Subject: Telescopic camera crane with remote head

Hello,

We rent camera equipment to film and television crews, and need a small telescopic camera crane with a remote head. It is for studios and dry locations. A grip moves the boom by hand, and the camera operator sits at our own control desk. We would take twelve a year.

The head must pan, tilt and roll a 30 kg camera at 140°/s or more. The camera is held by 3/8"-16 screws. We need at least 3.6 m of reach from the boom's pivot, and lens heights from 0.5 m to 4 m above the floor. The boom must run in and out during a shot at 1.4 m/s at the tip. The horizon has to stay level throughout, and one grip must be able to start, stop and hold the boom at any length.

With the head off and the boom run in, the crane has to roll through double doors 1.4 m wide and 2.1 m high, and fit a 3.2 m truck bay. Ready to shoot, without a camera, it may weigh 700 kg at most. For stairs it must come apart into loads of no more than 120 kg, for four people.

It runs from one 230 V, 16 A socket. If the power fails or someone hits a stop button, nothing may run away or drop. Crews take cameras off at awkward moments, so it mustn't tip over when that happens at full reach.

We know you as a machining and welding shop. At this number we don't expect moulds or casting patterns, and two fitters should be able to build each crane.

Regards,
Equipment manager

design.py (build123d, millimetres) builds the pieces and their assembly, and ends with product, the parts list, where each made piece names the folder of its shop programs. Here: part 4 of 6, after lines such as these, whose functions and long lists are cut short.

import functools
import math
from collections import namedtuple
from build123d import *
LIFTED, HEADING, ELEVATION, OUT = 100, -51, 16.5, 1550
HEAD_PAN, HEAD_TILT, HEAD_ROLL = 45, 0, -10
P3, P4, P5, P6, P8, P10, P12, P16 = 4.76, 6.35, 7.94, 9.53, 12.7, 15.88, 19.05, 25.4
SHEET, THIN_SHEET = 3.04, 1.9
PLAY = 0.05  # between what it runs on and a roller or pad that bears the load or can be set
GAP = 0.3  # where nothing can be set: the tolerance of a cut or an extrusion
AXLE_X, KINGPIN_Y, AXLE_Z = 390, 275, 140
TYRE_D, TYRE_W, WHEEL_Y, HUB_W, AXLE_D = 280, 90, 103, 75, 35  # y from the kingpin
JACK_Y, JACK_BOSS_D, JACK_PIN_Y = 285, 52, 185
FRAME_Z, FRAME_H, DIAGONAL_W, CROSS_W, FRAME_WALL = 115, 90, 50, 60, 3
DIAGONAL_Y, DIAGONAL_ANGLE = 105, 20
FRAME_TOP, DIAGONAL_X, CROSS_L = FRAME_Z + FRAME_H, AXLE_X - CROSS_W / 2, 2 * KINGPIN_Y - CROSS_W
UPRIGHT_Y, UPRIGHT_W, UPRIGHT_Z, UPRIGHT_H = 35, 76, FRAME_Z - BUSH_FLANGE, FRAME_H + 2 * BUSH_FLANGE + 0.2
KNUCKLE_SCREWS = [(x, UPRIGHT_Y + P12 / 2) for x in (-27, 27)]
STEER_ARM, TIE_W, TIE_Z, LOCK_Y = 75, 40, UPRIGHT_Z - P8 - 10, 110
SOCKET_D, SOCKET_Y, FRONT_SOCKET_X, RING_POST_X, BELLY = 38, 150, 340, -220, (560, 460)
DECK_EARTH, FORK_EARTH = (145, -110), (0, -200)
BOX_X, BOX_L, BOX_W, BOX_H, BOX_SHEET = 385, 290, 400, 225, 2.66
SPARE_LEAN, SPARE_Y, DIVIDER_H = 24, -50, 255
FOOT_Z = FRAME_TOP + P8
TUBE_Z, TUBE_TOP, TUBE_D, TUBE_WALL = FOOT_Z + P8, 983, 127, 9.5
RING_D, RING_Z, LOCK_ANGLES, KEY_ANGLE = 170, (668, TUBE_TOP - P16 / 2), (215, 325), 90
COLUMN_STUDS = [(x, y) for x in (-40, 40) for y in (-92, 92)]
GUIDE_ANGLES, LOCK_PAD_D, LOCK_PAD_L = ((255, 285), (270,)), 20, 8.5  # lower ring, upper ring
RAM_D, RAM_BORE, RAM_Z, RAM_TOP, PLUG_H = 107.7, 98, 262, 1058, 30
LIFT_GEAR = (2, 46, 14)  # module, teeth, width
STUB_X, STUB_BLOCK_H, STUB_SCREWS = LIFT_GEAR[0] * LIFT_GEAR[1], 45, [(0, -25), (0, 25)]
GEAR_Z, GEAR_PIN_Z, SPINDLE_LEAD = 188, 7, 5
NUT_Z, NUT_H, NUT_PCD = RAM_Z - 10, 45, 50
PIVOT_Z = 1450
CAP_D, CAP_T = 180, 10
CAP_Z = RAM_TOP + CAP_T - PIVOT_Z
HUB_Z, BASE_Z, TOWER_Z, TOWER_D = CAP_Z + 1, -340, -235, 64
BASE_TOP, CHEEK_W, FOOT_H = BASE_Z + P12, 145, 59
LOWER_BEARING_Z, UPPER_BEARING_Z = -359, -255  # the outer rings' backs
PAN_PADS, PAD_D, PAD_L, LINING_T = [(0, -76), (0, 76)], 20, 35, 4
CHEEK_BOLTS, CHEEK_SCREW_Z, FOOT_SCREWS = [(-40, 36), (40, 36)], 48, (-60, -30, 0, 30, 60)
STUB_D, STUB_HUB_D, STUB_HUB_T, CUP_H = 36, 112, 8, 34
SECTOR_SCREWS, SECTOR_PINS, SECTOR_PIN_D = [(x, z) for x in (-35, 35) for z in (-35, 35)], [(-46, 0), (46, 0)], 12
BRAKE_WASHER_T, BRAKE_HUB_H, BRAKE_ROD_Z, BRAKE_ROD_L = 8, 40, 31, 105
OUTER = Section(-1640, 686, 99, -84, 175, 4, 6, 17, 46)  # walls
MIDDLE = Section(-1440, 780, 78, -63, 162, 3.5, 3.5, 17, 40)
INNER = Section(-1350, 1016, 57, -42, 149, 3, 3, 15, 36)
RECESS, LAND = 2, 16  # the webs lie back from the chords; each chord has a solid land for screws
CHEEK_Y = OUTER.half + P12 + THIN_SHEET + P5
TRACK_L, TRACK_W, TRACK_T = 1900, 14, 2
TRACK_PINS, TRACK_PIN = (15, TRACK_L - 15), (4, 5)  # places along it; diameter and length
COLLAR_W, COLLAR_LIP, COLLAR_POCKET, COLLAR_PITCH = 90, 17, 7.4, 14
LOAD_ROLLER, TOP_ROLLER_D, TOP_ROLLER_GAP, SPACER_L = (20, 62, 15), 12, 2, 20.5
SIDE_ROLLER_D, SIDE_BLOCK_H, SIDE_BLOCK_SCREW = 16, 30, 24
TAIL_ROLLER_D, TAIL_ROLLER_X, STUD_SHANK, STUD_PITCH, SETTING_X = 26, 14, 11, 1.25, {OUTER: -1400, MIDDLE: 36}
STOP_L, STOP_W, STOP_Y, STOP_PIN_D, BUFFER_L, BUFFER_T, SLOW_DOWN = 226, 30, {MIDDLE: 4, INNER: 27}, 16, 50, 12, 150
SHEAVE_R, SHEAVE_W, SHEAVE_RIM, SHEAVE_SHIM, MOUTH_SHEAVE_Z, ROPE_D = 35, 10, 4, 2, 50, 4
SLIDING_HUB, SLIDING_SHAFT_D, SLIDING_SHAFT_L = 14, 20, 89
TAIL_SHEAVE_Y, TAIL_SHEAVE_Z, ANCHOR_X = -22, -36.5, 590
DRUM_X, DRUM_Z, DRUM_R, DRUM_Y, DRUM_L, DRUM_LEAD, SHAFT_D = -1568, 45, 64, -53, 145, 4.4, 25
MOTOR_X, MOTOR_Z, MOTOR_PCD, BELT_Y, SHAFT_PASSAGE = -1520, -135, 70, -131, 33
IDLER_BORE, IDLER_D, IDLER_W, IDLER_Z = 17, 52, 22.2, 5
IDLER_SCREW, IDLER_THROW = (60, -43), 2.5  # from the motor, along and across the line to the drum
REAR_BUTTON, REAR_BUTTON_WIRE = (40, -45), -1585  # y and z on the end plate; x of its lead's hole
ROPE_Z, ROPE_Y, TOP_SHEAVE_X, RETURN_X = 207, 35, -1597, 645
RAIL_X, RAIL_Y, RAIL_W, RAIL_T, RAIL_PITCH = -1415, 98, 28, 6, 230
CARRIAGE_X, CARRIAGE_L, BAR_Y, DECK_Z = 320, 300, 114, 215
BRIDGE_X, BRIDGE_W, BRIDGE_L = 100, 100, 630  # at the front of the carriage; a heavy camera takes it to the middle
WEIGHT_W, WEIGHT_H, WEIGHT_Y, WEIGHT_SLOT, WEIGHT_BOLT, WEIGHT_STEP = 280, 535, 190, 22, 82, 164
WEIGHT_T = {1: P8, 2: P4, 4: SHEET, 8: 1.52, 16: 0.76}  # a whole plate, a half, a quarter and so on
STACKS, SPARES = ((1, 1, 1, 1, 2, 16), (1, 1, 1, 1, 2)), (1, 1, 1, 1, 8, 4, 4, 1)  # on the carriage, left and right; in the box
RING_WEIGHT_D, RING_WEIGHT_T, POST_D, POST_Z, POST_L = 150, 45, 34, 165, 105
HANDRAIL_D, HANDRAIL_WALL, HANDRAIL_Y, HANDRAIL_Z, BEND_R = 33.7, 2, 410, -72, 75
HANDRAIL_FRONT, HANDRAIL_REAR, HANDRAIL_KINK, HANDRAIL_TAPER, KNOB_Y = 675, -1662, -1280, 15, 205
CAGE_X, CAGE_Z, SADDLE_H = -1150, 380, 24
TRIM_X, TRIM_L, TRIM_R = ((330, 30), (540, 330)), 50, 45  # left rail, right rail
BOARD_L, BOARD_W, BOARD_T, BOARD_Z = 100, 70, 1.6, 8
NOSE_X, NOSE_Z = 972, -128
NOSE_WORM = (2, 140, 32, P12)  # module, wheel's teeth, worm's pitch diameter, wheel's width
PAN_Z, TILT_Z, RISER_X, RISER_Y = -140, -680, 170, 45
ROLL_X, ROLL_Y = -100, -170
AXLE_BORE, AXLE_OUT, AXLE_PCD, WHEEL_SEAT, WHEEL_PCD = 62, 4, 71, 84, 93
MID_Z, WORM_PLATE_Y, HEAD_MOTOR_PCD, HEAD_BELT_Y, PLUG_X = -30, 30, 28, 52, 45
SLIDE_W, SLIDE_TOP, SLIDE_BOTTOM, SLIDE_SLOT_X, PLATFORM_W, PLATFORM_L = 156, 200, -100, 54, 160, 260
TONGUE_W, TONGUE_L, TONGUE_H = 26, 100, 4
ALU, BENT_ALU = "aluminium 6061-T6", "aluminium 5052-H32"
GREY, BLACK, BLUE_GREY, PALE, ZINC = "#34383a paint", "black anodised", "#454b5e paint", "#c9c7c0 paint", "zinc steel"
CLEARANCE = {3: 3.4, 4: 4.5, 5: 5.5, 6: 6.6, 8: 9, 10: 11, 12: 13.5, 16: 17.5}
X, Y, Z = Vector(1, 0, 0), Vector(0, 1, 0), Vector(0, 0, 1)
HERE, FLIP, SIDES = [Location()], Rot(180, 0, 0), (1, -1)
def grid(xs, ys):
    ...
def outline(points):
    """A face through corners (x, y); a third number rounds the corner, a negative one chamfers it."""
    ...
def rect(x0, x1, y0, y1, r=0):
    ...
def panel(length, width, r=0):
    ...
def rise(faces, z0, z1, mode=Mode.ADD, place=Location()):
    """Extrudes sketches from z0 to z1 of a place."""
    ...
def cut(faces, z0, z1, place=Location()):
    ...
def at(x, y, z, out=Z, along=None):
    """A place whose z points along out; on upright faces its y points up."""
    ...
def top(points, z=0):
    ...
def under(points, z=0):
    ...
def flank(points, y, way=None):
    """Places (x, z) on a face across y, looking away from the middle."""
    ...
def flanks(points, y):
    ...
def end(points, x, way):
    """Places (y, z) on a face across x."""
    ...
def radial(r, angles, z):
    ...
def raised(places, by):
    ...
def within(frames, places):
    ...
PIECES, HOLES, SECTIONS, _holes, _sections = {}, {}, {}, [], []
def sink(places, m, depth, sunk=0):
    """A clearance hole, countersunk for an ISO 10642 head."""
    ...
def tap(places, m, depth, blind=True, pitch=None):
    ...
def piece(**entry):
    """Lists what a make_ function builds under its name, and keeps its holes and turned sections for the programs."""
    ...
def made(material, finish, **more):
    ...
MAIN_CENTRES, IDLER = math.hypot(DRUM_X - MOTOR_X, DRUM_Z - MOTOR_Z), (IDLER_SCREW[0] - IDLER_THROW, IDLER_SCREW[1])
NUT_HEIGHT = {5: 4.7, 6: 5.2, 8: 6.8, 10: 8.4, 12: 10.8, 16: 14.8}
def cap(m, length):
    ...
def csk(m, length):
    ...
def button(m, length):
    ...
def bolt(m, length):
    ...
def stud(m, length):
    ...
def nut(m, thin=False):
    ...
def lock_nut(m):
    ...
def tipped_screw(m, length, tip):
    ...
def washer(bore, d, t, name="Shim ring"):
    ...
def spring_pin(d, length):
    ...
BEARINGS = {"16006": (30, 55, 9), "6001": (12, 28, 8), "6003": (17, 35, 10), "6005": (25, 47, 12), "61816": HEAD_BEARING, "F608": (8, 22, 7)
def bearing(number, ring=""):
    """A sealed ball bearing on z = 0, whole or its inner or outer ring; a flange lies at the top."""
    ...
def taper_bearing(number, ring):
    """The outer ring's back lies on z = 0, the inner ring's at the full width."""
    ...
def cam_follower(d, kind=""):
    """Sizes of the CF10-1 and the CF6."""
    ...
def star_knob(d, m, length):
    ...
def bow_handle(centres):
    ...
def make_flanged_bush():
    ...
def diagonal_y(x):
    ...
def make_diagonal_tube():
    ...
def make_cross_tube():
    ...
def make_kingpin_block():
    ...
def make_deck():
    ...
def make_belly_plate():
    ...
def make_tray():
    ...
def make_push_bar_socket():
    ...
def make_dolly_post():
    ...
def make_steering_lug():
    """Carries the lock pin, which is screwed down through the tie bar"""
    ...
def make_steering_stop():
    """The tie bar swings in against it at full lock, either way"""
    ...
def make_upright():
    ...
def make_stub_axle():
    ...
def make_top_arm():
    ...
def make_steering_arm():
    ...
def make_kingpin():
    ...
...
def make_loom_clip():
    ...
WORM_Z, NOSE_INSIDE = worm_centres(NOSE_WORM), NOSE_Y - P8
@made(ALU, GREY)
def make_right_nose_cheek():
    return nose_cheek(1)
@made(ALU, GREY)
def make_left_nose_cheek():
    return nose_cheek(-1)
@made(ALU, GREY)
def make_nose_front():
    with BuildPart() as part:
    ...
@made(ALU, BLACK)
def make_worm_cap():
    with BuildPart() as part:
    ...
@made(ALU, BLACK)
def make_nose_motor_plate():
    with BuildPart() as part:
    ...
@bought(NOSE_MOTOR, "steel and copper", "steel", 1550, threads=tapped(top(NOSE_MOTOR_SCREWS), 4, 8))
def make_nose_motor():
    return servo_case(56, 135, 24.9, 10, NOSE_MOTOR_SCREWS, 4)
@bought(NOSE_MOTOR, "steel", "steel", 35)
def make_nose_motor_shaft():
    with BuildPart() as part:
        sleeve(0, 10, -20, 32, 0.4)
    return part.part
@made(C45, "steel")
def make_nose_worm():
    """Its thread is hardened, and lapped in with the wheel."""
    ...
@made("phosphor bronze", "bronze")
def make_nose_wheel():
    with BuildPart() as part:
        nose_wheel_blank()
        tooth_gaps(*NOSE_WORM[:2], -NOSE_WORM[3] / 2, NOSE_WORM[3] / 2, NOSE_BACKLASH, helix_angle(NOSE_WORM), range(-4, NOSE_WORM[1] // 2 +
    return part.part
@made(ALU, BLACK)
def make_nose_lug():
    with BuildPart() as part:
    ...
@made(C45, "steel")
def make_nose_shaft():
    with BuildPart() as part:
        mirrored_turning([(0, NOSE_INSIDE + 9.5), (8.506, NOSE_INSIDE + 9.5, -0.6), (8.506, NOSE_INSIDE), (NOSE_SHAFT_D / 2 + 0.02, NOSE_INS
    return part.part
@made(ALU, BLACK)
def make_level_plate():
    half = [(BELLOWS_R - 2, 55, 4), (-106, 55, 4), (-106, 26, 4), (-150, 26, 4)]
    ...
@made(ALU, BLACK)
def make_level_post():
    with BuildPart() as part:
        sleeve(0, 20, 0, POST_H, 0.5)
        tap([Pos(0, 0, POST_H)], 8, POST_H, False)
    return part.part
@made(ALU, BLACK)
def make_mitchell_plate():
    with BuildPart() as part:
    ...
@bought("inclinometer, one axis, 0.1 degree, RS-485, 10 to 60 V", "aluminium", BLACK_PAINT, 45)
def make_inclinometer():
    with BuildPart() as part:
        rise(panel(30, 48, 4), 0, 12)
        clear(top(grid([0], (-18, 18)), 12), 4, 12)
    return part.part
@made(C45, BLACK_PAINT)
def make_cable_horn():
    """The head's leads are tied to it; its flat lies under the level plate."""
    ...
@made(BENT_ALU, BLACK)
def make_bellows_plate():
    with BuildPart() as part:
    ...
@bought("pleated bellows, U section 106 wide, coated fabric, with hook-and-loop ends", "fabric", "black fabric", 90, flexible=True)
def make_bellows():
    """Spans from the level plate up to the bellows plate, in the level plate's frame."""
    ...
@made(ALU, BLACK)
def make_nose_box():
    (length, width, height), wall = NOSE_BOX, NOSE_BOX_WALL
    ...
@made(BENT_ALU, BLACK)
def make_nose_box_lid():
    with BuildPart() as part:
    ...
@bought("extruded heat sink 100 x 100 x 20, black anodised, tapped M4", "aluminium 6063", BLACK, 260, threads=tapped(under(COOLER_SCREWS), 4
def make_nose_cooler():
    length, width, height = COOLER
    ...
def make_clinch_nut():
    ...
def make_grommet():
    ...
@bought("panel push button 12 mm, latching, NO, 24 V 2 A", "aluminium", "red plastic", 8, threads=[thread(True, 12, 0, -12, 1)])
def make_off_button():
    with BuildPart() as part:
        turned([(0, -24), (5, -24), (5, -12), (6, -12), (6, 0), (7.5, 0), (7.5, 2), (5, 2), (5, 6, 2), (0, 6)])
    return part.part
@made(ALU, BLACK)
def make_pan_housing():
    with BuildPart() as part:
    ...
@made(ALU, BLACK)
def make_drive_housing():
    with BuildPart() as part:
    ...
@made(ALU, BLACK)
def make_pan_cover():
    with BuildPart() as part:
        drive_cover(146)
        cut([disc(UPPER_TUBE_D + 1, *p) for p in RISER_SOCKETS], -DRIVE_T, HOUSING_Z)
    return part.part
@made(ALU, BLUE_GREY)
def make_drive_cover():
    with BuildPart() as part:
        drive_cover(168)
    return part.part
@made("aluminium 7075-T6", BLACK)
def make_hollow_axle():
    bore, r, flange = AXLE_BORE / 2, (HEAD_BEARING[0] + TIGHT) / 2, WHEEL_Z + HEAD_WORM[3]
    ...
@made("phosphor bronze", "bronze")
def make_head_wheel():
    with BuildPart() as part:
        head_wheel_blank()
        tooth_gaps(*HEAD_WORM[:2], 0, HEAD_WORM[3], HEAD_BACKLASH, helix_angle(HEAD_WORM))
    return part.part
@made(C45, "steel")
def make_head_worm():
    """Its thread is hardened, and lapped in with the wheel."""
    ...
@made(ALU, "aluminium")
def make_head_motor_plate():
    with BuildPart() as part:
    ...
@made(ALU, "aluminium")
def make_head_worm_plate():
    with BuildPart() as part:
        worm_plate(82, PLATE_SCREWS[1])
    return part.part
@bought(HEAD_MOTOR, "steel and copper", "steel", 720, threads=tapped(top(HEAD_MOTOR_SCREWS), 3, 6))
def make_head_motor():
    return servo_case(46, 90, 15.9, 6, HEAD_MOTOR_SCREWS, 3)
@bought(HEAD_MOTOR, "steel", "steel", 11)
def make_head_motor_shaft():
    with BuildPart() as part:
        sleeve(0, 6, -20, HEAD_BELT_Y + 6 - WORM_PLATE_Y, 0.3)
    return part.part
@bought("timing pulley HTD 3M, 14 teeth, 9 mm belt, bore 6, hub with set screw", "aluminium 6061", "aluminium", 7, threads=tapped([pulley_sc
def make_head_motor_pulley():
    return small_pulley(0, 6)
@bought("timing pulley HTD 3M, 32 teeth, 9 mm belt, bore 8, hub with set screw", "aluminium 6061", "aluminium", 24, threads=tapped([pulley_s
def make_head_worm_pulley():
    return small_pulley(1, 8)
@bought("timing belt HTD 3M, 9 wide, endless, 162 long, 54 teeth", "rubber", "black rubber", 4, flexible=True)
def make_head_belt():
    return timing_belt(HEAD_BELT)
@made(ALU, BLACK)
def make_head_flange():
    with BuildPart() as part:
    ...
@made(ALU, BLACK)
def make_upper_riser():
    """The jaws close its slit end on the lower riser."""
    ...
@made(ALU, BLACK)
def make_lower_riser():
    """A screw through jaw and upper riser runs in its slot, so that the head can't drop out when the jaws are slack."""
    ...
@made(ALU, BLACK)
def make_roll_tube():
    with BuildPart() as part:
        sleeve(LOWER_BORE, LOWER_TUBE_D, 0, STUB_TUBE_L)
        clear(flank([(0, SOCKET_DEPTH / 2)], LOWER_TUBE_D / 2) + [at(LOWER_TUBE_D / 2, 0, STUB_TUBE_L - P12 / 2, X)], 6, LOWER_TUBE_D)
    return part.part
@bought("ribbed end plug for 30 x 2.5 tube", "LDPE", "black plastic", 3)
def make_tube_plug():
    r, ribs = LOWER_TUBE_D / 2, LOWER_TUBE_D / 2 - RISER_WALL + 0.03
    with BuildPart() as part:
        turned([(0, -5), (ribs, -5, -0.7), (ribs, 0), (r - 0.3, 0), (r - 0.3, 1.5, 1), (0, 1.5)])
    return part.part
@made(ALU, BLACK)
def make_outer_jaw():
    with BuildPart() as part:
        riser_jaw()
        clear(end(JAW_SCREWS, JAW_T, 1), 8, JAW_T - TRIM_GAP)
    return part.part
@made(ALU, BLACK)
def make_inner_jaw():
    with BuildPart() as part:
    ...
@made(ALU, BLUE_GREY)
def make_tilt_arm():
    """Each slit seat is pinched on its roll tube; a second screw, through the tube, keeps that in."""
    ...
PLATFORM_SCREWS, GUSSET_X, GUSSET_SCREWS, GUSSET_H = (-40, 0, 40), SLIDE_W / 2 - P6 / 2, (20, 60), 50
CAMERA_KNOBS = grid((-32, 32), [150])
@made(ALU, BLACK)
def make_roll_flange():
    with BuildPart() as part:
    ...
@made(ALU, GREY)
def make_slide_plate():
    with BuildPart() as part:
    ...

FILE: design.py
@made(ALU, BLACK)
def make_platform():
    with BuildPart() as part:
        rise(rect(-PLATFORM_W / 2, PLATFORM_W / 2, 0, PLATFORM_L, 8), -P8, 0)
        cut([Pos(x, 0) * rect(-4.5, 4.5, 70, PLATFORM_L - 25, 4.5) for x, _ in CAMERA_KNOBS] + [rect(-TONGUE_W / 2, TONGUE_W / 2, 50, PLATFORM_L - 13, TONGUE_W / 2)], -P8, 0)
        sink(under(grid(PLATFORM_SCREWS, [P8 / 2 + 2]), -P8), 6, P8)
        sink(under(grid((0.8 - GUSSET_X, GUSSET_X - 0.8), [2 + P8 + y for y in GUSSET_SCREWS]), -P8), 4, P8)
    return part.part


@made(ALU, BLACK)
def make_platform_gusset():
    with BuildPart() as part:
        rise(outline([(0, 0), (100, 0), (100, 12, 4), (20, GUSSET_H, 6), (0, GUSSET_H)]), -P6 / 2, P6 / 2)
        tap(flank(grid(GUSSET_SCREWS, [0]), 0, -1), 4, 10)
        tap(end([(GUSSET_H - 14, 0)], 0, -1), 4, 10)
    return part.part


@made(ALU, BLACK)
def make_camera_plate():
    with BuildPart() as part:
        rise(panel(90, 190, 6), 0, P6)
        rise(panel(TONGUE_W - 0.25, TONGUE_L, 8), -TONGUE_H, 0)  # runs in the platform's middle slot, and keeps the camera's aim
        cut(panel(10, TONGUE_L - 16, 5), -TONGUE_H, P6)  # for two camera screws 3/8"-16 UNC
        tap(top([(x, 0) for x, _ in CAMERA_KNOBS], P6), 8, P6, False)
    return part.part


# ======== Putting together

# Every screw that has no lock nut is set with threadlocker, but for knobs, levers, jacks and the column's clamp bolts.
COPIES, BODIES, JOINS = {}, {"dolly": []}, []
COLUMN = Pos(0, 0, LIFTED)
FORK = COLUMN * Pos(0, 0, PIVOT_Z) * Rot(0, 0, HEADING)
BOOM = FORK * Rot(0, -ELEVATION, 0)
MIDDLE_AT, INNER_AT, CARRIAGE = BOOM * Pos(OUT, 0), BOOM * Pos(2 * OUT, 0), BOOM * Pos(CARRIAGE_X - OUT, 0)
NOSE = INNER_AT * Pos(NOSE_X, 0, NOSE_Z)
LEVEL = NOSE * Rot(0, ELEVATION, 0)
HEAD = LEVEL * Rot(0, 0, HEAD_PAN)
PAN_DRIVE, PAN_AXLE = HEAD * Pos(0, 0, PAN_Z), LEVEL * Pos(0, 0, PAN_Z)
TILT_DRIVE = HEAD * at(RISER_X + MID_Z, 0, TILT_Z, -X, Z)
TILT_AXLE = TILT_DRIVE * Rot(0, 0, HEAD_TILT)
ROLL_DRIVE = TILT_AXLE * at(0, ROLL_Y, RISER_X + MID_Z - ROLL_X, Y, -Z)
ROLL_AXLE = ROLL_DRIVE * Rot(0, 0, 180 + HEAD_ROLL)
PLATFORM = ROLL_AXLE * at(0, SLIDE_BOTTOM, AXLE_OUT + P8 - 2, Y, -X)


def spot(frame, x=0, y=0, z=0):
    return [round(c, 4) for c in (frame * Pos(x, y, z)).position]


def aim(frame, way):
    return [round(c, 7) + 0 for c in (frame * Pos(way)).position - frame.position]


def several(things):
    return things if isinstance(things, list) else [things]


@functools.cache
def reach(label):
    return round(COPIES[label][0][1].bounding_box(optimal=False).diagonal) + 5

def screw_places(piece, screw):
    """Where a screw's head bears in each of the piece's clearance holes of its size and kind."""
    m, sunk = int(screw.label.split(" M")[1].split("x")[0]), screw.label.startswith("Countersunk")
    return [h.place * Pos(0, 0, sunk * (1.12 * m - h.mouth / 2)) for h in HOLES[piece.label] if (h.kind, h.d, h.mouth > 0) == ("drill", CLEARANCE[m], sunk)]


class Bench:
    """Where one group is put together: it notes each copy's place, body, joins and step."""

    count = 0

    def __init__(self, title, body, frame):
        Bench.count += 1
        self.title, self.body, self.frame, self.steps = f"{title} {Bench.count}", body, frame, []

    def aside(self, title, place=Location(), body=None):
        return Bench(title, body or self.body, self.frame * place)

    def lay(self, piece, place, body):
        COPIES.setdefault(piece.label, []).append((self.frame * place, piece))
        name = f"{piece.label}-{len(COPIES[piece.label])}"
        BODIES.setdefault(body or self.body, []).append(name)
        return name

    def move(self, way, travel):
        return {"path": [aim(self.frame, leg) for leg in way]} if isinstance(way, list) else {"from": aim(self.frame, way), "travel": travel}

    def put(self, unit, places=Location(), way=None, travel=None, body=None, **joins):
        """Puts a piece, or the (piece, body) parts of a bought unit, at each place; it comes along its own z, a way or a path."""
        parts, firsts = unit if isinstance(unit, list) else [(unit, body)], []
        for place in several(places):
            names = [self.lay(piece, place, on) for piece, on in parts]
            move = {"in_place": way} if isinstance(way, str) else self.move(Plane(place).z_dir if way is None else way, travel or reach(parts[0][0].label))
            if firsts and move == {k: v for k, v in self.steps[-1].items() if k != "put"}:
                self.steps[-1]["put"] += names
            else:
                self.steps.append({"put": names, **move})
            JOINS.extend([names[0], other, kind] for kind, others in joins.items() for other in several(others))
            firsts.append(names[0])
        return firsts if isinstance(places, list) else firsts[0]

    def screw(self, piece, places, *screws, body=None):
        for screw in screws:
            self.put(screw, within(several(places), screw_places(piece, screw)), body=body)

    def fix(self, piece, places, *screws, body=None, **how):
        """Puts a piece and the screws that go through it."""
        names = self.put(piece, places, body=body, **how)
        self.screw(piece, places, *screws, body=body)
        return names

    def take(self, other, way, travel=300):
        self.steps += [{"group": other.title, "steps": other.steps}, {"put": ["@" + other.title], **self.move(way, travel)}]


def rings(number, outer, inner):
    kind = bearing if number in BEARINGS else taper_bearing
    return [(kind(number, "outer"), outer), (kind(number, "inner"), inner)]


def press_inner(outer_ring, shaft):
    JOINS.append([outer_ring.replace("outer", "inner"), shaft, "press"])


def plain_washer(m):
    return washer(*{6: (6.4, 12, 1.6), 8: (8.4, 16, 1.6), 12: (13, 24, 2.5)}[m], "Washer")


def stack_depth(shares):
    return sum(WEIGHT_T[share] for share in shares)


def earth_point(b, tag, length):
    b.put(washer(4.3, 8, 1, "Serrated washer"), tag * Pos(0, 0, -1))
    b.put(ring_terminal(4), tag)
    b.put(button(4, length), tag * Pos(0, 0, TAG_T))


def plug_in(b, place, colour="black", turn=0):
    b.put([(make_plug(), None), (boot(colour), None)], place * Rot(0, 0, turn), travel=20)


# ======== Dolly

ENDS = {"front": Location(), "rear": Rot(0, 0, 180)}
CORNERS = {f"{name} {side}": turn * Pos(AXLE_X, s * KINGPIN_Y) * Rot(0, 0, 90 - 90 * s) for name, turn in ENDS.items() for side, s in (("left", 1), ("right", -1))}
TIE_X, LOCK_PIN_L = AXLE_X + STEER_ARM, 25
DECK_TAG, FORK_TAG = Pos(*DECK_EARTH, FOOT_Z + 1), flank([FORK_EARTH], CHEEK_Y + P12 + 1)[0]
MAINS_PLUG_AT, DESK_PLUGS_AT = at(-40, -470, 26, -Y), [at(x, -470, 15, -Y) for x in (15, 55)]


def weight_box(b, tray):
    floor = Pos(BOX_X, 0, FRAME_TOP + SHEET)
    shell = b.put(make_box_shell(), floor, weld=tray)
    ends = within([floor], end([(0, 0)], BOX_L / 2, 1) + end([(0, 0)], -BOX_L / 2, -1))
    plates = b.put(make_box_end(), ends, travel=30, weld=shell)
    b.put(make_push_bar_socket(), top(grid([FRONT_SOCKET_X], [s * (BOX_W + SOCKET_D) / 2 for s in SIDES]), FRAME_TOP + SHEET), weld=[shell, tray])
    b.fix(bow_handle(BOX_HANDLE), within(ends, [Pos(0, BOX_HANDLE_Z, BOX_SHEET)]), cap(6, 20), travel=30)
    b.put(lock_nut(6), within(ends, under(grid((-BOX_HANDLE / 2, BOX_HANDLE / 2), [BOX_HANDLE_Z]))))
    lean = math.radians(SPARE_LEAN)
    leaning = lambda y: floor * Pos(0, SPARE_Y + y / math.cos(lean), BOX_SHEET) * Rot(90 - SPARE_LEAN, 0, 0)
    up = Vector(0, math.sin(lean), math.cos(lean))
    below = b.put(make_box_divider(), leaning(BOX_SHEET), up, 260, weld=plates)
    b.put(make_box_divider(), leaning(-stack_depth(SPARES) - 2), up, 260, weld=plates)
    for k, share in enumerate(SPARES):
        below = b.put(WEIGHT_PLATES[share](), leaning(-stack_depth(SPARES[:k])) * Pos(0, WEIGHT_H), up, 260, rests=[below, shell])


def knuckle(b, corner, block):
    name, place = f"{corner} knuckle", CORNERS[corner]
    for face in (Pos(0, 0, FRAME_TOP), Pos(0, 0, FRAME_Z) * FLIP):
        b.put(make_flanged_bush(), place * face, press=block)
    k, axle, crown = b.aside("knuckle", place, name), at(0, 0, AXLE_Z, Y), UPRIGHT_Z + UPRIGHT_H
    upright = k.put(make_upright(), at(0, UPRIGHT_Y, UPRIGHT_Z, Y))
    stub = k.put(make_stub_axle(), axle, travel=30, weld=upright)
    k.fix(make_top_arm(), Pos(0, 0, crown), csk(10, 30))
    k.put(make_steering_arm(), Pos(0, 0, UPRIGHT_Z - P8) if corner.endswith("left") else Pos(0, 0, UPRIGHT_Z) * Rot(0, 180, 0), -Z)
    k.put(cap(10, 30), under(KNUCKLE_SCREWS, UPRIGHT_Z - P8))
    k.put([(make_rim(), f"{corner} wheel"), (make_tyre(), f"{corner} wheel")], at(0, WHEEL_Y, AXLE_Z, Y))
    jack = k.aside("jack")
    boss = jack.put(make_jack_boss(), axle)
    jack.put([(make_jack_screw(), f"{corner} jack"), (make_jack_foot(), f"{corner} jack")], Pos(0, JACK_Y), -Z, 220)
    k.take(jack, Y, 90)
    k.put(spring_pin(8, 50), Pos(0, JACK_PIN_Y, AXLE_Z), press=[boss, stub])
    b.take(k, Vector(aim(place, Y)), 120)
    b.put(make_kingpin(), place * Pos(0, 0, crown + P8), body=name)
    b.put(lock_nut(16), place * Pos(0, 0, UPRIGHT_Z - P8) * FLIP, body=name)
    b.put(make_eye_bolt(), place * Pos(0, 0, crown + P8 + 5), body=name)


def dolly(b):
    middle, blocks, diagonals = FRAME_Z + FRAME_H / 2, {}, {}
    deck = b.put(make_deck(), Pos(0, 0, FRAME_TOP))
    for name, turn in ENDS.items():
        for side, hand in (("left", Location()), ("right", FLIP)):
            place = turn * Pos(0, 0, middle) * hand * Pos(DIAGONAL_X / 2, diagonal_y(DIAGONAL_X / 2)) * Rot(0, 0, DIAGONAL_ANGLE)
            met = [diagonals["front " + {"left": "right", "right": "left"}[side]]] if name == "rear" else []
            diagonals[f"{name} {side}"] = b.put(make_diagonal_tube(), place, -Z, 120, weld=[deck, *met])
        pair, out = [diagonals[f"{name} {side}"] for side in ("left", "right")], Vector(aim(turn, X))
        cross = b.put(make_cross_tube(), turn * Pos(AXLE_X, 0, middle) * Rot(0, 0, 90), out, 60, weld=pair)
        for side in ("left", "right"):
            corner = f"{name} {side}"
            blocks[corner] = b.put(make_kingpin_block(), CORNERS[corner] * Pos(0, 0, FRAME_Z), out, 90, weld=[cross, diagonals[corner]])
        b.put(make_steering_lug(), turn * Pos(AXLE_X, LOCK_Y, FRAME_Z), -Z, weld=cross)
        b.put(make_steering_stop(), turn * Pos(AXLE_X, 0, FRAME_Z - P12), -Z, weld=cross)
        if name == "front":
            tray = b.put(make_tray(), Pos(0, 0, FRAME_TOP), travel=30, weld=[cross, *pair])
        else:
            b.put(make_push_bar_socket(), top(grid([-AXLE_X - (CROSS_W + SOCKET_D) / 2], (-SOCKET_Y, SOCKET_Y)), FRAME_Z), out, weld=cross)
    b.put(make_belly_plate(), Pos(0, 0, FRAME_Z), -Z, 30, weld=list(diagonals.values()))
    post = Pos(RING_POST_X, -diagonal_y(RING_POST_X), FRAME_TOP)
    below = diagonals["rear left"]
    b.put(make_dolly_post(), post, weld=below)
    weight_box(b, tray)
    earth_point(b, DECK_TAG, 10)
    for corner, block in blocks.items():
        knuckle(b, corner, block)
    for name, turn in ENDS.items():
        b.put(make_tie_bar(), turn * Pos(TIE_X, 0, TIE_Z), -Z, 40, f"{name} tie bar")
        for side, s in (("left", 1), ("right", -1)):
            b.put(make_tie_pin(), turn * at(TIE_X, s * KINGPIN_Y, TIE_Z, -Z), body=f"{name} {side} knuckle")
        b.put(star_knob(40, 10, LOCK_PIN_L), turn * Pos(TIE_X, LOCK_Y, FRAME_Z), travel=LOCK_PIN_L + 5, body=f"{name} lock pin")
    for k in range(2):
        below = b.put(make_ring_weight(), post * Pos(0, 0, k * RING_WEIGHT_T), travel=130, rests=below)


# ======== Column and fork


def geared(b, place, shaft, body):
    gear = b.put(make_lift_gear(), place * Pos(0, 0, GEAR_Z), -Z, body=body)
    b.put(spring_pin(6, 36), place * at(0, 0, GEAR_Z + GEAR_PIN_Z, Y), body=body, press=[gear, shaft])

def column(b):
    c = b.aside("column")
    foot = c.put(make_column_foot(), Pos(0, 0, FOOT_Z))
    tube = c.put(make_column_tube(), Pos(0, 0, TUBE_Z), travel=30, weld=foot)
    c.put(make_gusset(), [Rot(0, 0, 45 + 90 * k) * at(TUBE_D / 2, P5 / 2, TUBE_Z, -Y) for k in range(4)], Z, 60, weld=[foot, tube])
    c.put(make_lower_locking_ring(), Pos(0, 0, RING_Z[0] - P16 / 2), travel=360, weld=tube)
    c.put(make_strap_ring(), [Rot(0, 0, a) * at(TUBE_D / 2, P5 / 2, RING_Z[1] - 60, -Y) for a in range(0, 360, 90)], Z, 120, weld=tube)
    c.put(make_upper_locking_ring(), Pos(0, 0, RING_Z[1] - P16 / 2), travel=60, weld=tube)
    c.put(make_flanged_bush(), under([(0, 0), (STUB_X, 0)], FOOT_Z), press=foot)
    pads = [p for z in RING_Z for p in radial(RAM_D / 2, LOCK_ANGLES, z)]
    for pad in pads:
        c.put(make_lock_pad(), pad, [Plane(pad).z_dir * -30, Z * (TUBE_TOP + 20 - pad.position.Z)])
    ram = c.aside("ram", COLUMN, "ram")
    spindle, _ = ram.lay(make_spindle(), COLUMN.inverse(), "spindle"), ram.lay(make_spindle_nut(), Pos(0, 0, NUT_Z), None)
    ram.steps.append({"put": [spindle, "Spindle nut-1"]})
    ram.put(make_column_plug(), Pos(0, 0, RAM_Z), travel=360)
    ram.screw(make_spindle_nut(), Pos(0, 0, NUT_Z), cap(6, 20))
    ram.fix(make_buffer_plate(), Pos(0, 0, SPINDLE_TOP - LIFTED), cap(10, 30), body="spindle")
    ram.put(make_inner_column(), Pos(0, 0, RAM_Z), travel=400)
    crown = ram.aside("column cap")
    lid = crown.put(make_column_cap(), Pos(0, 0, RAM_TOP))
    crown.put(make_pan_post(), Pos(0, 0, RAM_TOP + CAP_T), press=lid)
    crown.put(washer(13, 44, 4, "Washer"), under([(0, 0)], RAM_TOP - PLUG_H))
    crown.put(bolt(12, 30), under([(0, 0)], RAM_TOP - PLUG_H - 4))
    ram.take(crown, Z, 60)
    ram.screw(make_inner_column(), Pos(0, 0, RAM_Z), csk(6, 16))
    ram.put([(thrust_washer("shaft"), "spindle"), (thrust_washer("housing"), "dolly")], Pos(0, 0, TUBE_Z - LIFTED), -Z, 80)
    c.take(ram, Z, 830)
    c.put(make_key_screw(), radial(RING_D / 2, [KEY_ANGLE], RING_Z[0]))
    c.put(bolt(12, 30), raised(pads, LOCK_PAD_L + 30))
    c.put(tipped_screw(6, 30, "brass"), [p for z, guides in zip(RING_Z, GUIDE_ANGLES) for p in radial(RAM_D / 2 + PLAY + 30, guides, z)])
    geared(c, Location(), spindle, "spindle")
    crank = Pos(STUB_X, 0) * Rot(0, 0, 180 / LIFT_GEAR[1])
    block = c.fix(make_stub_block(), Pos(STUB_X, 0, TUBE_Z), cap(6, 55))
    c.put(make_flanged_bush(), Pos(STUB_X, 0, TUBE_Z + STUB_BLOCK_H), press=block)
    geared(c, crank, c.put(make_drive_stub(), crank * Pos(0, 0, GEAR_Z), body="crank"), "crank")
    b.put(stud(12, 45), top(COLUMN_STUDS, FRAME_TOP + 45))
    b.take(c, Z, 100)
    for x, y in COLUMN_STUDS:
        for piece, z in ((plain_washer(12), TUBE_Z), (nut(12), TUBE_Z + 2.5)):
            b.put(piece, Pos(x, y, z), [Z * 30, Y * y])


def fork(b):
    b.put(rings("32008", "fork", "ram"), Pos(0, 0, LOWER_BEARING_Z) * FLIP, Z, 180)
    b.put(make_pan_hub(), Pos(0, 0, HUB_Z), travel=180)
    b.put(rings("32005", "fork", "ram"), Pos(0, 0, UPPER_BEARING_Z))
    for z in (15, 25):  # one sets the preload, the other locks it
        b.put(make_pan_nut(), Pos(0, 0, UPPER_BEARING_Z + z), body="ram")
    for place in top(PAN_PADS, CAP_Z):
        pad = b.aside("pan pad", place)
        pad.put(make_pan_pad(), Pos(0, 0, LINING_T), glue=pad.put(make_pan_lining()))
        b.take(pad, Z, 60)
    base, face = b.aside("fork"), Pos(0, 0, BASE_Z)
    base.put(make_fork_base(), face)
    base.put(make_foot_block(), flanks([(0, BASE_TOP)], CHEEK_Y - P16), Z)
    base.put(cap(8, 40), under(grid(FOOT_SCREWS, (-FOOT_Y, FOOT_Y)), BASE_Z))
    b.take(base, Z, 150)
    b.screw(make_fork_base(), face, cap(10, 40))
    b.put(make_pan_lever(), [Pos(x, y, CAP_Z + LINING_T + PAD_L + 25) * Rot(0, 0, 90 + math.copysign(90, y)) for x, y in PAN_PADS], travel=30)
    left, right = flanks([(0, 0)], CHEEK_Y)
    b.fix(make_left_cheek(), left, bolt(12, 40), csk(8, 35), travel=30)
    earth_point(b, FORK_TAG, 10)
    brake = b.aside("right cheek", right)
    plate = brake.put(make_right_cheek())
    sector = brake.fix(make_brake_sector(), Pos(0, 0, -P5), csk(8, 25), way=-Z, travel=30)
    brake.put(spring_pin(SECTOR_PIN_D, 26), under(SECTOR_PINS, (P12 - P5) / 2), press=[sector, plate])
    b.take(brake, -Y, 40)
    b.screw(make_right_cheek(), right, bolt(12, 40), csk(8, 35))


def pivots(f, b):
    """Hangs the boom of bench b in the fork of bench f."""
    left, right = flanks([(0, 0)], CHEEK_Y + P12)
    f.fix(make_pivot_stub(), right, csk(8, 25))
    cup = f.fix(make_sensor_cup(), left, csk(8, 25))
    shaft = at(0, OUTER.half + CRADLE_FLOOR, 0, Y)
    b.put(make_tachometer_shaft(), shaft, travel=90)
    b.put([(make_tachometer_stator(), "fork"), (make_tachometer_rotor(), "boom")], shaft * Pos(0, 0, TACHO_L), travel=40, glue=cup)
    b.put(cap(5, 70), shaft * Pos(0, 0, TACHO_L + TACHO_W))
    f.fix(make_sensor_lid(), left * Pos(0, 0, CUP_H), csk(3, 8), travel=20)
    for x, z in BRAKE_STUDS:  # each rod is pressed in so that it hangs down when tight; left upright, it lies in the carriage's path
        place = at(x, -CHEEK_Y, z, -Y, -Z)
        b.put(make_friction_disc(), place * Pos(0, 0, -P5 - THIN_SHEET), Z, 110)
        b.put(make_brake_washer(), place)
        lever = b.aside("brake lever", place * Pos(0, 0, BRAKE_WASHER_T))
        hub, rod = lever.put(make_brake_screw()), at(0, 0, BRAKE_ROD_Z, X)
        lever.put(make_brake_rod(), rod, travel=40, press=hub)
        lever.put(make_ball_knob(), rod * Pos(0, 0, BRAKE_ROD_L))
        b.take(lever, -Y, 45)


# ======== Boom


def sheave(b, place, hub):
    """A sheave on its bearing and hub, with a shim under them; place lies on the face that carries it."""
    s = b.aside("sheave", place)
    s.put(bearing("16006"), Pos(0, 0, SHEAVE_SHIM), press=s.put(make_sheave(), Pos(0, 0, 6)))
    s.put(hub, Pos(0, 0, SHEAVE_SHIM))
    s.put(washer(10, HUB_FLANGE_D, SHEAVE_SHIM), way=-Z)
    return s


def screwed_sheave(b, place, length):
    b.take(sheave(b, place, make_sheave_hub()), Plane(place).z_dir, 30)
    b.screw(make_sheave_hub(), place * Pos(0, 0, SHEAVE_SHIM), csk(10, length))


def anchor(b, place, through):
    """The nut tensions the rope, the thin one locks it."""
    a = b.aside("rope anchor", place)
    a.put(make_rope_anchor())
    a.put(nut(8, True), way=-Z, travel=50)
    b.take(a, Plane(place).z_dir, 45)
    b.put(nut(8), place * Pos(0, 0, -through) * FLIP, travel=35)


def tracks(b, section, places, way, travel, faces, pins_from):
    """faces: whether the rollers run above or under them. The pins stand back from that face."""
    for place in places:
        track = b.put(make_track(), place, way, travel, glue=section)
        middle = TRACK_T / 2 + faces * (TRACK_T / 2 - GAP - TRACK_PIN[1] / 2)
        b.put(spring_pin(*TRACK_PIN), within([place], top(grid(TRACK_PINS, [0]), middle)), pins_from, 20, press=[track, section])


def shields(b, kind, piece):
    b.put(piece, shield_places(kind), travel=20)
    b.put(button(4, 6), raised(shield_screws(kind), SHIELDS[kind].t))


def sliding_section(b, s, outer, piece):
    section = b.put(piece)
    tracks(b, section, outside_tracks(s, outer), -Z, 20, -1, -Z)
    pin = under([stop_pin(s)], s.bottom)
    b.put(make_stop_pin(), pin)
    b.put(cap(6, 20), raised(pin, 7))
    way_in = [Z * 15, X * (s.front - stop_pin(s)[0] + 20)]
    b.put(plain_washer(6), top([stop_pin(s)], s.bottom + s.wall), way_in)
    b.put(lock_nut(6), top([stop_pin(s)], s.bottom + s.wall + 1.6), way_in)
    return section


def tail(b, s, outer, plate, anchors):
    t = b.aside("tail")
    t.put(plate, at(s.rear - P16, 0, 0, X))
    for roller, places in zip((cam_follower(TAIL_ROLLER_D), cam_follower(TAIL_ROLLER_D, "eccentric"), cam_follower(16, "eccentric")), tail_rollers(s, outer)):
        t.put(roller, places, travel=30)
    for place, stud_d, depth in roller_locks(s, outer):
        length = 6 if stud_d > 6 else 10
        t.put(tipped_screw(5, length, "brass"), place * Pos(0, 0, stud_d / 2 + length - depth))
    anchor(t, at(s.rear, *anchors[0], X), P16)
    anchor(t, at(s.rear - P16, *anchors[1], -X), P16)
    if s is MIDDLE:
        place = at(s.rear - P16 - 13, TAIL_SHEAVE_Y - 6, TAIL_SHEAVE_Z, Y)
        block = t.aside("tail sheave")
        block.put(make_tail_sheave_block(), place)
        screwed_sheave(block, place, 30)
        t.take(block, -X, 60)
        t.screw(make_tail_sheave_block(), place, cap(6, 40))
    b.take(t, -X, 60)
    b.put(cap(8, 40), end(land_ends(s), s.rear - P16, -1))


def guide(b, s, section, sliding, inner, axle, top_piece, collars, sheave_side):
    """Runs the inner section into s, and closes the mouth behind it."""
    for z, faces in zip((s.bottom + s.wall, s.top - s.roof - TRACK_T), SIDES):
        tracks(b, section, inside_tracks(s, inner, z), -X, TRACK_L + 160, faces, Z * -faces)
    b.take(sliding, X, s.front - inner.rear - OUT + 120)
    floor = s.bottom + s.wall
    stop = b.aside("stop", Pos(stop_x(inner) + STOP_L / 2, STOP_Y[inner], floor))
    stop.put(make_stop_buffer(), [Rot(0, 0, a) * Pos(STOP_BAR_L / 2, 0) for a in (180, 0)], travel=20, glue=stop.put(make_stop_bar()))
    b.take(stop, [X * (s.front - stop_x(inner) + 10), Z * -60])
    b.put(button(8, 16), under(stop_screws(inner), s.bottom))
    if s is OUTER:
        block = b.aside("anchor block", Pos(ANCHOR_X, TAIL_SHEAVE_Y, floor))
        block.put(make_anchor_block())
        anchor(block, at(-12, 0, 8, -X), 24)
        b.take(block, [X * 170, Z * -60])
        b.put(cap(5, 14), within([Pos(ANCHOR_X, TAIL_SHEAVE_Y)], under(ANCHOR_SCREWS, s.bottom)))
    x, z = mouth_sheave(s)
    b.take(sheave(b, at(x, sheave_side * web_inside(s), z, -Y * sheave_side), make_sheave_nut()), X, 110)
    b.put(washer(10, 16, RECESS), flank([(x, z)], sheave_side * web_outside(s)))
    x, z = roller_axle(s, inner)
    rollers, shoulder = b.aside("load rollers"), track_y(s) - LOAD_ROLLER[2] / 2
    shaft = rollers.put(axle, at(x, 0, z, Y))
    rollers.put(make_load_roller(), flanks([(x, z)], shoulder))
    rollers.put(make_roller_spacer(), flanks([(x, z)], shoulder + LOAD_ROLLER[2]), travel=45)
    b.take(rollers, -Z, 80)
    for (x, z), way in zip(top_rollers(s, inner), (Z, X)):
        b.put(top_piece, at(x, 0, z, Y), way, 40)
    for collar, place in zip(collars, flanks([(collar_x(s), 0)], s.half)):
        c, side = b.aside("collar"), math.copysign(1, place.position.Y)
        c.put(collar, place)
        c.put(make_side_roller_block(), side_rollers(s, inner, side), Y * -side)
        c.screw(collar, place, csk(4, 30))
        c.put(cam_follower(SIDE_ROLLER_D, "tyred"), side_rollers(s, inner, side), travel=20)
        b.take(c, Y * side, 50)
        b.screw(collar, place, csk(5, 25))
    b.put(button(10, 25), flank([mouth_sheave(s)], sheave_side * (s.half + P10 - COLLAR_POCKET)))


def loom_clips(b, places):
    b.fix(make_loom_clip(), places, button(5, 12))


def telescope_drive(b):
    drum = b.aside("drum", DRUM_AT * Pos(0, 0, -DRUM_Y), "drum")
    drum.put(make_rope_drum())
    for place in [ferrule_place(*angles) for angles in WINDINGS.values()]:
        drum.put(make_rope_ferrule(), place, Z * (1 if place.position.Z > HUB_FACES[0] else -1), 70)
    b.take(drum, -X, 170)
    shaft = b.aside("drum shaft", DRUM_AT, "drum")
    steel = shaft.put(make_drum_shaft())
    shaft.put(key(DRUM_KEY[1]), at(SHAFT_D / 2 - 4, 0, DRUM_KEY[0], X), press=steel)
    b.take(shaft, -Y, 230)
    b.put(make_drum_spacer(), DRUM_AT * Pos(0, 0, GAP - OUTER.half), Y, 110, "drum")
    for plate, place in zip((make_left_rear_plate(), make_right_rear_plate()), flanks([(DRUM_X, DRUM_Z)], OUTER.half)):
        p = b.aside("rear plate")
        seated = p.put(plate, place)
        p.put(rings("6005", "boom", "drum"), place, -Plane(place).z_dir, press=seated)
        if plate.label.startswith("Right"):
            p.put([(make_telescope_motor(), None), (make_telescope_motor_shaft(), "telescope motor")], BELT_AT * Pos(0, 0, -P10), Y, 60)
            p.put(csk(6, 25), within([BELT_AT], top(MOTOR_SCREWS)))
        b.take(p, Plane(place).z_dir, 230)
        b.put(csk(6, 30), flank(REAR_HOLES, math.copysign(REAR_FACE, place.position.Y)))
    inside, outside = -BELT_Y - PULLEY_HALF, -BELT_Y + PULLEY_HALF
    back = OUTER.half + BEARINGS["6005"][2]
    b.put(washer(SHAFT_D, 31, inside - back, "Spacer ring"), DRUM_AT * Pos(0, 0, back), body="drum")
    b.put(key(PULLEY_KEY[1], "B"), DRUM_AT * at(SHAFT_D / 2 - 4, 0, PULLEY_KEY[0], X), body="drum", press=steel)
    motor = BELT_AT * Pos(0, 0, -REAR_FACE)
    for pulley, place, body, m, d in ((make_drum_pulley(), DRUM_AT, "drum", 8, 32), (make_motor_pulley(), motor, "telescope motor", 6, 26)):
        b.put(pulley, place * Pos(0, 0, -BELT_Y), travel=40, body=body)
        b.put(washer(m + 0.4, d, 3, "Washer"), place * Pos(0, 0, outside), body=body)
        b.put(cap(m, 2 * m + 4), place * Pos(0, 0, outside + 3), body=body)
    b.put(make_motor_belt(), motor * Pos(0, 0, -BELT_Y), "wound")  # endless, slipped on while the idler is off
    idler = b.aside("idler", BELT_AT * Pos(*IDLER))
    eccentric = idler.put(make_belt_eccentric())
    idler.put(make_belt_idler(), Pos(0, 0, IDLER_Z), press=eccentric)
    b.take(idler, -Y, 50)
    b.put(washer(6.4, 22, 2, "Washer"), BELT_AT * Pos(*IDLER_SCREW, IDLER_Z + IDLER_W))
    b.put(cap(6, 40), BELT_AT * Pos(*IDLER_SCREW, IDLER_Z + IDLER_W + 2))
    b.fix(make_belt_cover(), BELT_AT, button(5, 16), travel=60)


def rope_ends(b):
    e, face, block = b.aside("end plate"), at(OUTER.rear, 0, 0, -X), at(TOP_SHEAVE_X, 0, TOP_SHEAVE_Z, -Y)
    e.put(make_end_plate(), face)
    holder = e.put(make_top_sheave_block(), block, X)
    e.screw(make_end_plate(), face, csk(8, 25))
    e.put(make_sliding_shaft(), block, press=holder)
    for name, y in TOP_SHEAVES.items():
        wheel = e.aside("sliding sheave", block * Pos(0, 0, -y), name)
        wheel.put(make_needle_bearing(), press=wheel.put(make_sliding_sheave()))
        e.take(wheel, Y * math.copysign(1, y), 50)
    ends = flanks([(TOP_SHEAVE_X, TOP_SHEAVE_Z)], SLIDING_SHAFT_L / 2)
    e.put(washer(6.4, 30, 1.5, "Washer"), ends)
    e.put(button(6, 12), raised(ends, 1.5))
    e.put(make_stop_button(), end([REAR_BUTTON], OUTER.rear - P6, -1), travel=60)
    e.put(panel_nut(22), end([REAR_BUTTON], OUTER.rear, 1), travel=50)
    anchor(e, at(OUTER.rear, *FIXED_ANCHOR, X), P6)
    b.take(e, -X, 120)
    b.put(cap(8, 25), end(land_ends(OUTER), OUTER.rear - P6, -1))
    b.fix(make_sheave_hood(), Pos(OUTER.rear - P6, 0, HOOD_TOP) * FLIP, button(5, 10), way=Z, travel=60)
    r = b.aside("return sheave")
    r.put(make_return_plate(), Pos(RETURN_X, 0, BRIDGE_Z))
    screwed_sheave(r, at(RETURN_X, 0, BRIDGE_Z, -Z), 25)
    b.take(r, Z, 120)
    b.put(csk(6, 30), flanks(grid(RETURN_SCREWS, [BRIDGE_Z + P8 / 2]), REAR_FACE))


RAILS = [Pos(RAIL_X + TRACK_L / 2, 0, OUTER.top) * Rot(0, 0, 90 - 90 * s) * Pos(-TRACK_L / 2, RAIL_Y) for s in SIDES]


def carriage(b):
    c = b.aside("carriage", Pos(CARRIAGE_X - OUT, 0), "carriage")
    deck = Pos(0, 0, DECK_Z)
    c.put(make_carriage_deck(), deck)
    for x, y in CARRIAGE_ANCHORS:
        c.put(make_anchor_block(), at(x, y, DECK_Z, -Z))
        anchor(c, at(x + math.copysign(12, x), y, ROPE_Z, X * math.copysign(1, x)), 24)
    c.put(make_guide_post(), top(GUIDE_POSTS, GUIDE_Z), -Z)
    c.screw(make_carriage_deck(), deck, csk(5, 25), csk(6, 25))
    c.put(cam_follower(SIDE_ROLLER_D), under(GUIDE_POSTS, GUIDE_Z), travel=30)
    for place in flanks([(0, 0)], BAR_Y):
        bar = c.aside("carriage bar", place)
        bar.put(make_carriage_bar())
        bar.put(cam_follower(TAIL_ROLLER_D), under(BAR_ROLLERS), travel=30)
        bar.put(cam_follower(16), under(BAR_KEEPERS), travel=30)
        c.take(bar, -Z, 40)
    c.screw(make_carriage_deck(), deck, csk(8, 25))
    c.fix(make_weight_sign(), Pos(0, 0, BRIDGE_BOTTOM) * SIGN_AT, button(3, 6), travel=20)
    b.take(c, [X * (OUTER.rear - CARRIAGE_X + OUT - CARRIAGE_L), Z * 150])
    stops = within(RAILS, top(RAIL_STOPS, RAIL_T))
    b.put(plain_washer(6), stops)
    b.put(cap(6, 8), raised(stops, 1.6))
    return c


def weights(car):
    """These balance the empty head at every length. Each kilogram of camera asks two more, to the nearest sixteenth of a plate, on longer bolts."""
    c = car.aside("weights", Pos(BRIDGE_X, 0))
    c.steps = car.steps
    bridge, bolts = Pos(0, 0, BRIDGE_BOTTOM), [(0, WEIGHT_TOP - WEIGHT_BOLT)]
    w = c.aside("weight bridge")
    w.put(make_weight_bridge(), bridge)
    w.put(make_weight_lug(), flanks(bolts, WEIGHT_Y), -Z)
    w.put(csk(8, 30), top(grid(LUG_SCREWS, (P16 / 2 - WEIGHT_Y, WEIGHT_Y - P16 / 2)), BRIDGE_BOTTOM + P10))
    c.take(w, Z, 120)
    c.put(csk(8, 25), top(BRIDGE_SCREWS, BRIDGE_BOTTOM + P10))
    for side, stack in zip(SIDES, STACKS):
        for k, share in enumerate(stack):
            y = WEIGHT_Y + stack_depth(stack[:k])
            c.put(WEIGHT_PLATES[share](), flank([(0, WEIGHT_TOP)], side * y), travel=BRIDGE_L / 2 - y + 10)
        c.put(bolt(16, 80), flank(bolts, side * (WEIGHT_Y + stack_depth(stack))), travel=100)


def handrails(b):
    stubs, r = flanks(grid((HANDRAIL_FRONT, HANDRAIL_REAR), [HANDRAIL_Z]), REAR_FACE), HANDRAIL_D / 2
    b.put(make_handrail_stub(), stubs, travel=30)
    b.put(cap(10, 30), raised(stubs, 15), travel=150)
    knob, rails = star_knob(40, 8, 50), []
    for s, hand in zip(SIDES, (Location(), FLIP)):
        rails.append(b.put(make_handrail(), Pos(0, 0, HANDRAIL_Z) * hand, Y * s, 140))
        b.put(knob, Pos(HANDRAIL_FRONT, s * KNOB_Y, HANDRAIL_Z + r))
        b.put(lock_nut(8), at(HANDRAIL_FRONT, s * KNOB_Y, HANDRAIL_Z - r, -Z))
        bar = b.aside("cage bar")
        tube = bar.put(make_cage_bar(), at(0, s * KNOB_Y, HANDRAIL_Z, -Y))
        bar.put(make_saddle_connector(), at(HANDRAIL_REAR, s * KNOB_Y, HANDRAIL_Z, Z, Y), -Z, press=tube)
        bar.put(make_saddle_connector(), at(CAGE_X, s * KNOB_Y, CAGE_Z, -X), X, press=tube)
        b.take(bar, Z, 60)
        b.put(knob, at(HANDRAIL_REAR, s * KNOB_Y, HANDRAIL_Z - r, -Z))
    hoop = b.aside("cage hoop")
    tube = hoop.put(make_cage_hoop(), at(CAGE_X, 0, HANDRAIL_Z, X))
    feet = grid([CAGE_X], (-HANDRAIL_Y, HANDRAIL_Y))
    hoop.put(make_saddle_connector(), top(feet, HANDRAIL_Z), -Z, press=tube)
    b.take(hoop, [X * 40, Z * 500])
    b.put(knob, under(feet, HANDRAIL_Z - r) + end(grid((-KNOB_Y, KNOB_Y), [CAGE_Z]), CAGE_X + r, 1))
    for s, rail, xs in zip(SIDES, rails, TRIM_X):
        places = [at(x - TRIM_L / 2, s * HANDRAIL_Y, HANDRAIL_Z, X, Z) for x in xs]
        b.put(make_trim_weight_base(), within(places, [Rot(0, 0, 180)]), -Z, clamp=rail)
        b.fix(make_trim_weight_cap(), places, knob, way=Z, clamp=rail)
    post = at(collar_x(OUTER), -REAR_FACE, POST_Z, -Y)
    b.put(make_weight_post(), post, travel=30)
    b.put(make_ring_weight(), post * Pos(0, 0, POST_SHOULDER), travel=60)
    b.put(washer(10.5, 44, 3, "Washer"), post * Pos(0, 0, POST_SHOULDER + RING_WEIGHT_T))
    b.put(star_knob(60, 10, 20), post * Pos(0, 0, POST_SHOULDER + RING_WEIGHT_T + 3))


def board(b, piece, place, case):
    b.put(make_standoff(), within([place], top(BOARD_HOLES)), -Plane(place).z_dir, press=case)
    b.put(piece, place * Pos(0, 0, BOARD_Z), travel=170)
    b.put(cap(3, 6), within([place], top(BOARD_HOLES, BOARD_Z + BOARD_T)))


def close_case(c, pair, glanded):
    for x, way, with_glands in zip(pair, (X, -X), glanded):
        place = at(x, 0, CASE_Z, way)
        c.put(make_gland_bulkhead() if with_glands else make_bulkhead(), place, travel=60)
        if with_glands:
            c.put(make_gland(), within([place], top(GLANDS, P6)))
        else:
            c.fix(make_junction_hatch(), place * Pos(0, HATCH_Z, P6), button(3, 8), travel=20)
    c.put(button(5, 12), bulkhead_screws(pair))


def panel_piece(c, piece, points, m):
    c.put(piece, flank(points, CASE_Y), travel=60)
    c.put(panel_nut(m), flank(points, OUTER.half, -1), travel=50)


def earth_tag(k):
    """The mains lead's earth core has the lower ring to itself; the supplies and the boom share the upper."""
    return Pos(*EARTH_STUD, CASE_Z + SHEET + 1 + NUT_HEIGHT[5] + k * (TAG_T + NUT_HEIGHT[5])) * Rot(0, 0, 180 * k)


BOOM_TAG = at(*BOOM_EARTH, OUTER.bottom - 1, -Z)


def earthing(c):
    floor = Pos(*EARTH_STUD, CASE_Z + SHEET)
    c.put(button(5, 25), under([EARTH_STUD], CASE_Z))
    c.put(washer(5.3, 10, 1, "Serrated washer"), floor, travel=30)
    c.put(nut(5), floor * Pos(0, 0, 1), travel=30)
    for k, fastening in enumerate((nut(5), lock_nut(5))):
        c.put(ring_terminal(5), earth_tag(k), travel=30)
        c.put(fastening, earth_tag(k) * Pos(0, 0, TAG_T), travel=30)


def electronics(b):
    earth_point(b, BOOM_TAG, 6)
    c = b.aside("electronics unit")
    case = c.put(make_electronics_case(), CASE_AT)
    c.put(make_electronics_panel(), CASE_AT * PANEL_AT, travel=30, weld=case)
    for piece, place in zip([make_amplifier_board()] * 3 + [make_watchdog_board()], CASE_BOARDS):
        board(c, piece, place, case)
    for name, piece in (("main supply", make_main_supply()), ("control supply", make_control_supply()), ("servo drive", make_servo_drive()), ("contactor", make_contactor()), ("fuses", make_fuse_block())):
        c.put(piece, UNITS[name].place, Z, 200)
        c.put(button(4, 8), unit_screws(name))
    earthing(c)
    c.put(make_fan(), flank(FANS, OUTER.half), Z, 170)
    c.put(button(4, 12), within(flank(FANS, CASE_Y), top(FAN_SCREWS)))
    panel_piece(c, make_stop_button(), [STOP_BUTTON], 22)
    panel_piece(c, make_breaker(), [BREAKER], 16)
    panel_piece(c, make_socket(), CASE_SOCKETS, 16)
    c.fix(make_display(), flank([DISPLAY], CASE_Y), button(3, 6), travel=40)
    c.fix(bow_handle(BOX_HANDLE), flank([CASE_HANDLE], CASE_Y), cap(6, 20), travel=30)
    c.put(lock_nut(6), flank(CASE_HANDLE_SCREWS, OUTER.half, -1))
    close_case(c, CASE_BULKHEADS, (True, True))
    b.take(c, -Z, 80)
    j = b.aside("junction box")
    tray = j.put(make_junction_case(), JUNCTION_AT)
    j.put(make_junction_panel(), JUNCTION_AT * PANEL_AT, travel=30, weld=tray)
    j.put(make_terminal_block(), UNITS["terminals"].place, travel=200)
    j.put(button(4, 8), unit_screws("terminals"))
    close_case(j, JUNCTION_BULKHEADS, (False, True))
    b.take(j, -Z, 80)
    b.put(button(6, 16), flanks(CASE_HANGERS, CASE_Y))
    for place in flank(CASE_SOCKETS, CASE_Y):
        plug_in(b, place, turn=180)

def boom(b):
    inner = Bench("inner section", "inner", INNER_AT)
    section = sliding_section(inner, INNER, MIDDLE, make_inner_section())
    shields(inner, "inner", make_inner_shield())
    inner.fix(make_load_sign(), LOAD_SIGN_PLACE, button(3, 6), travel=20)
    inner.put(make_clinch_nut(), within([NOSE_BOX_AT], flank(NOSE_BOX_SCREWS, -INNER.wall, -1)), [Y * -8, X * 130], press=section)
    tail(inner, INNER, MIDDLE, make_inner_tail_plate(), INNER_ANCHORS)
    middle = Bench("middle section", "middle", MIDDLE_AT)
    section = sliding_section(middle, MIDDLE, OUTER, make_middle_section())
    shields(middle, "middle", make_middle_shield())
    guide(middle, MIDDLE, section, inner, INNER, make_middle_roller_axle(), make_middle_top_roller(), (make_left_middle_collar(), make_right_middle_collar()), -1)
    loom_clips(middle, flank([COLLAR_CLIP], MIDDLE.half + P10))
    tail(middle, MIDDLE, OUTER, make_middle_tail_plate(), MIDDLE_ANCHORS)
    section = b.put(make_outer_section())
    shields(b, "short", make_short_shield())
    shields(b, "long", make_long_shield())
    guide(b, OUTER, section, middle, MIDDLE, make_outer_roller_axle(), make_outer_top_roller(), (make_left_outer_collar(), make_right_outer_collar()), 1)
    b.put(make_grommet(), under([(REAR_BUTTON_WIRE, REAR_BUTTON[0])], OUTER.bottom), press=section)  # it snaps in
    b.put(make_end_sensor(), under(END_SENSORS, OUTER.bottom))
    b.put(panel_nut(12, 1), under(END_SENSORS, OUTER.bottom), travel=35)
    b.fix(make_carriage_rail(), RAILS, csk(5, 12), travel=20)
    c = carriage(b)
    telescope_drive(b)
    rope_ends(b)
    for place in flanks([(0, 0)], OUTER.half):
        plate = b.fix(make_cradle_plate(), place, csk(8, 35), travel=30)
        b.put(rings("6005", "boom", "fork"), place * Pos(0, 0, P12 - BEARINGS["6005"][2]), press=plate)
    loom_clips(b, flank(CLIP_HOLES, OUTER.half))
    electronics(b)
    b.fix(bow_handle(BOOM_HANDLE), flanks(BOOM_HANDLES, OUTER.half), cap(6, 20), travel=30)
    return c


# ======== Nose and head

NOSE_WORM_AT = at(0, 0, WORM_Z, X, Z) * Rot(0, 0, -ELEVATION * NOSE_WORM[1])
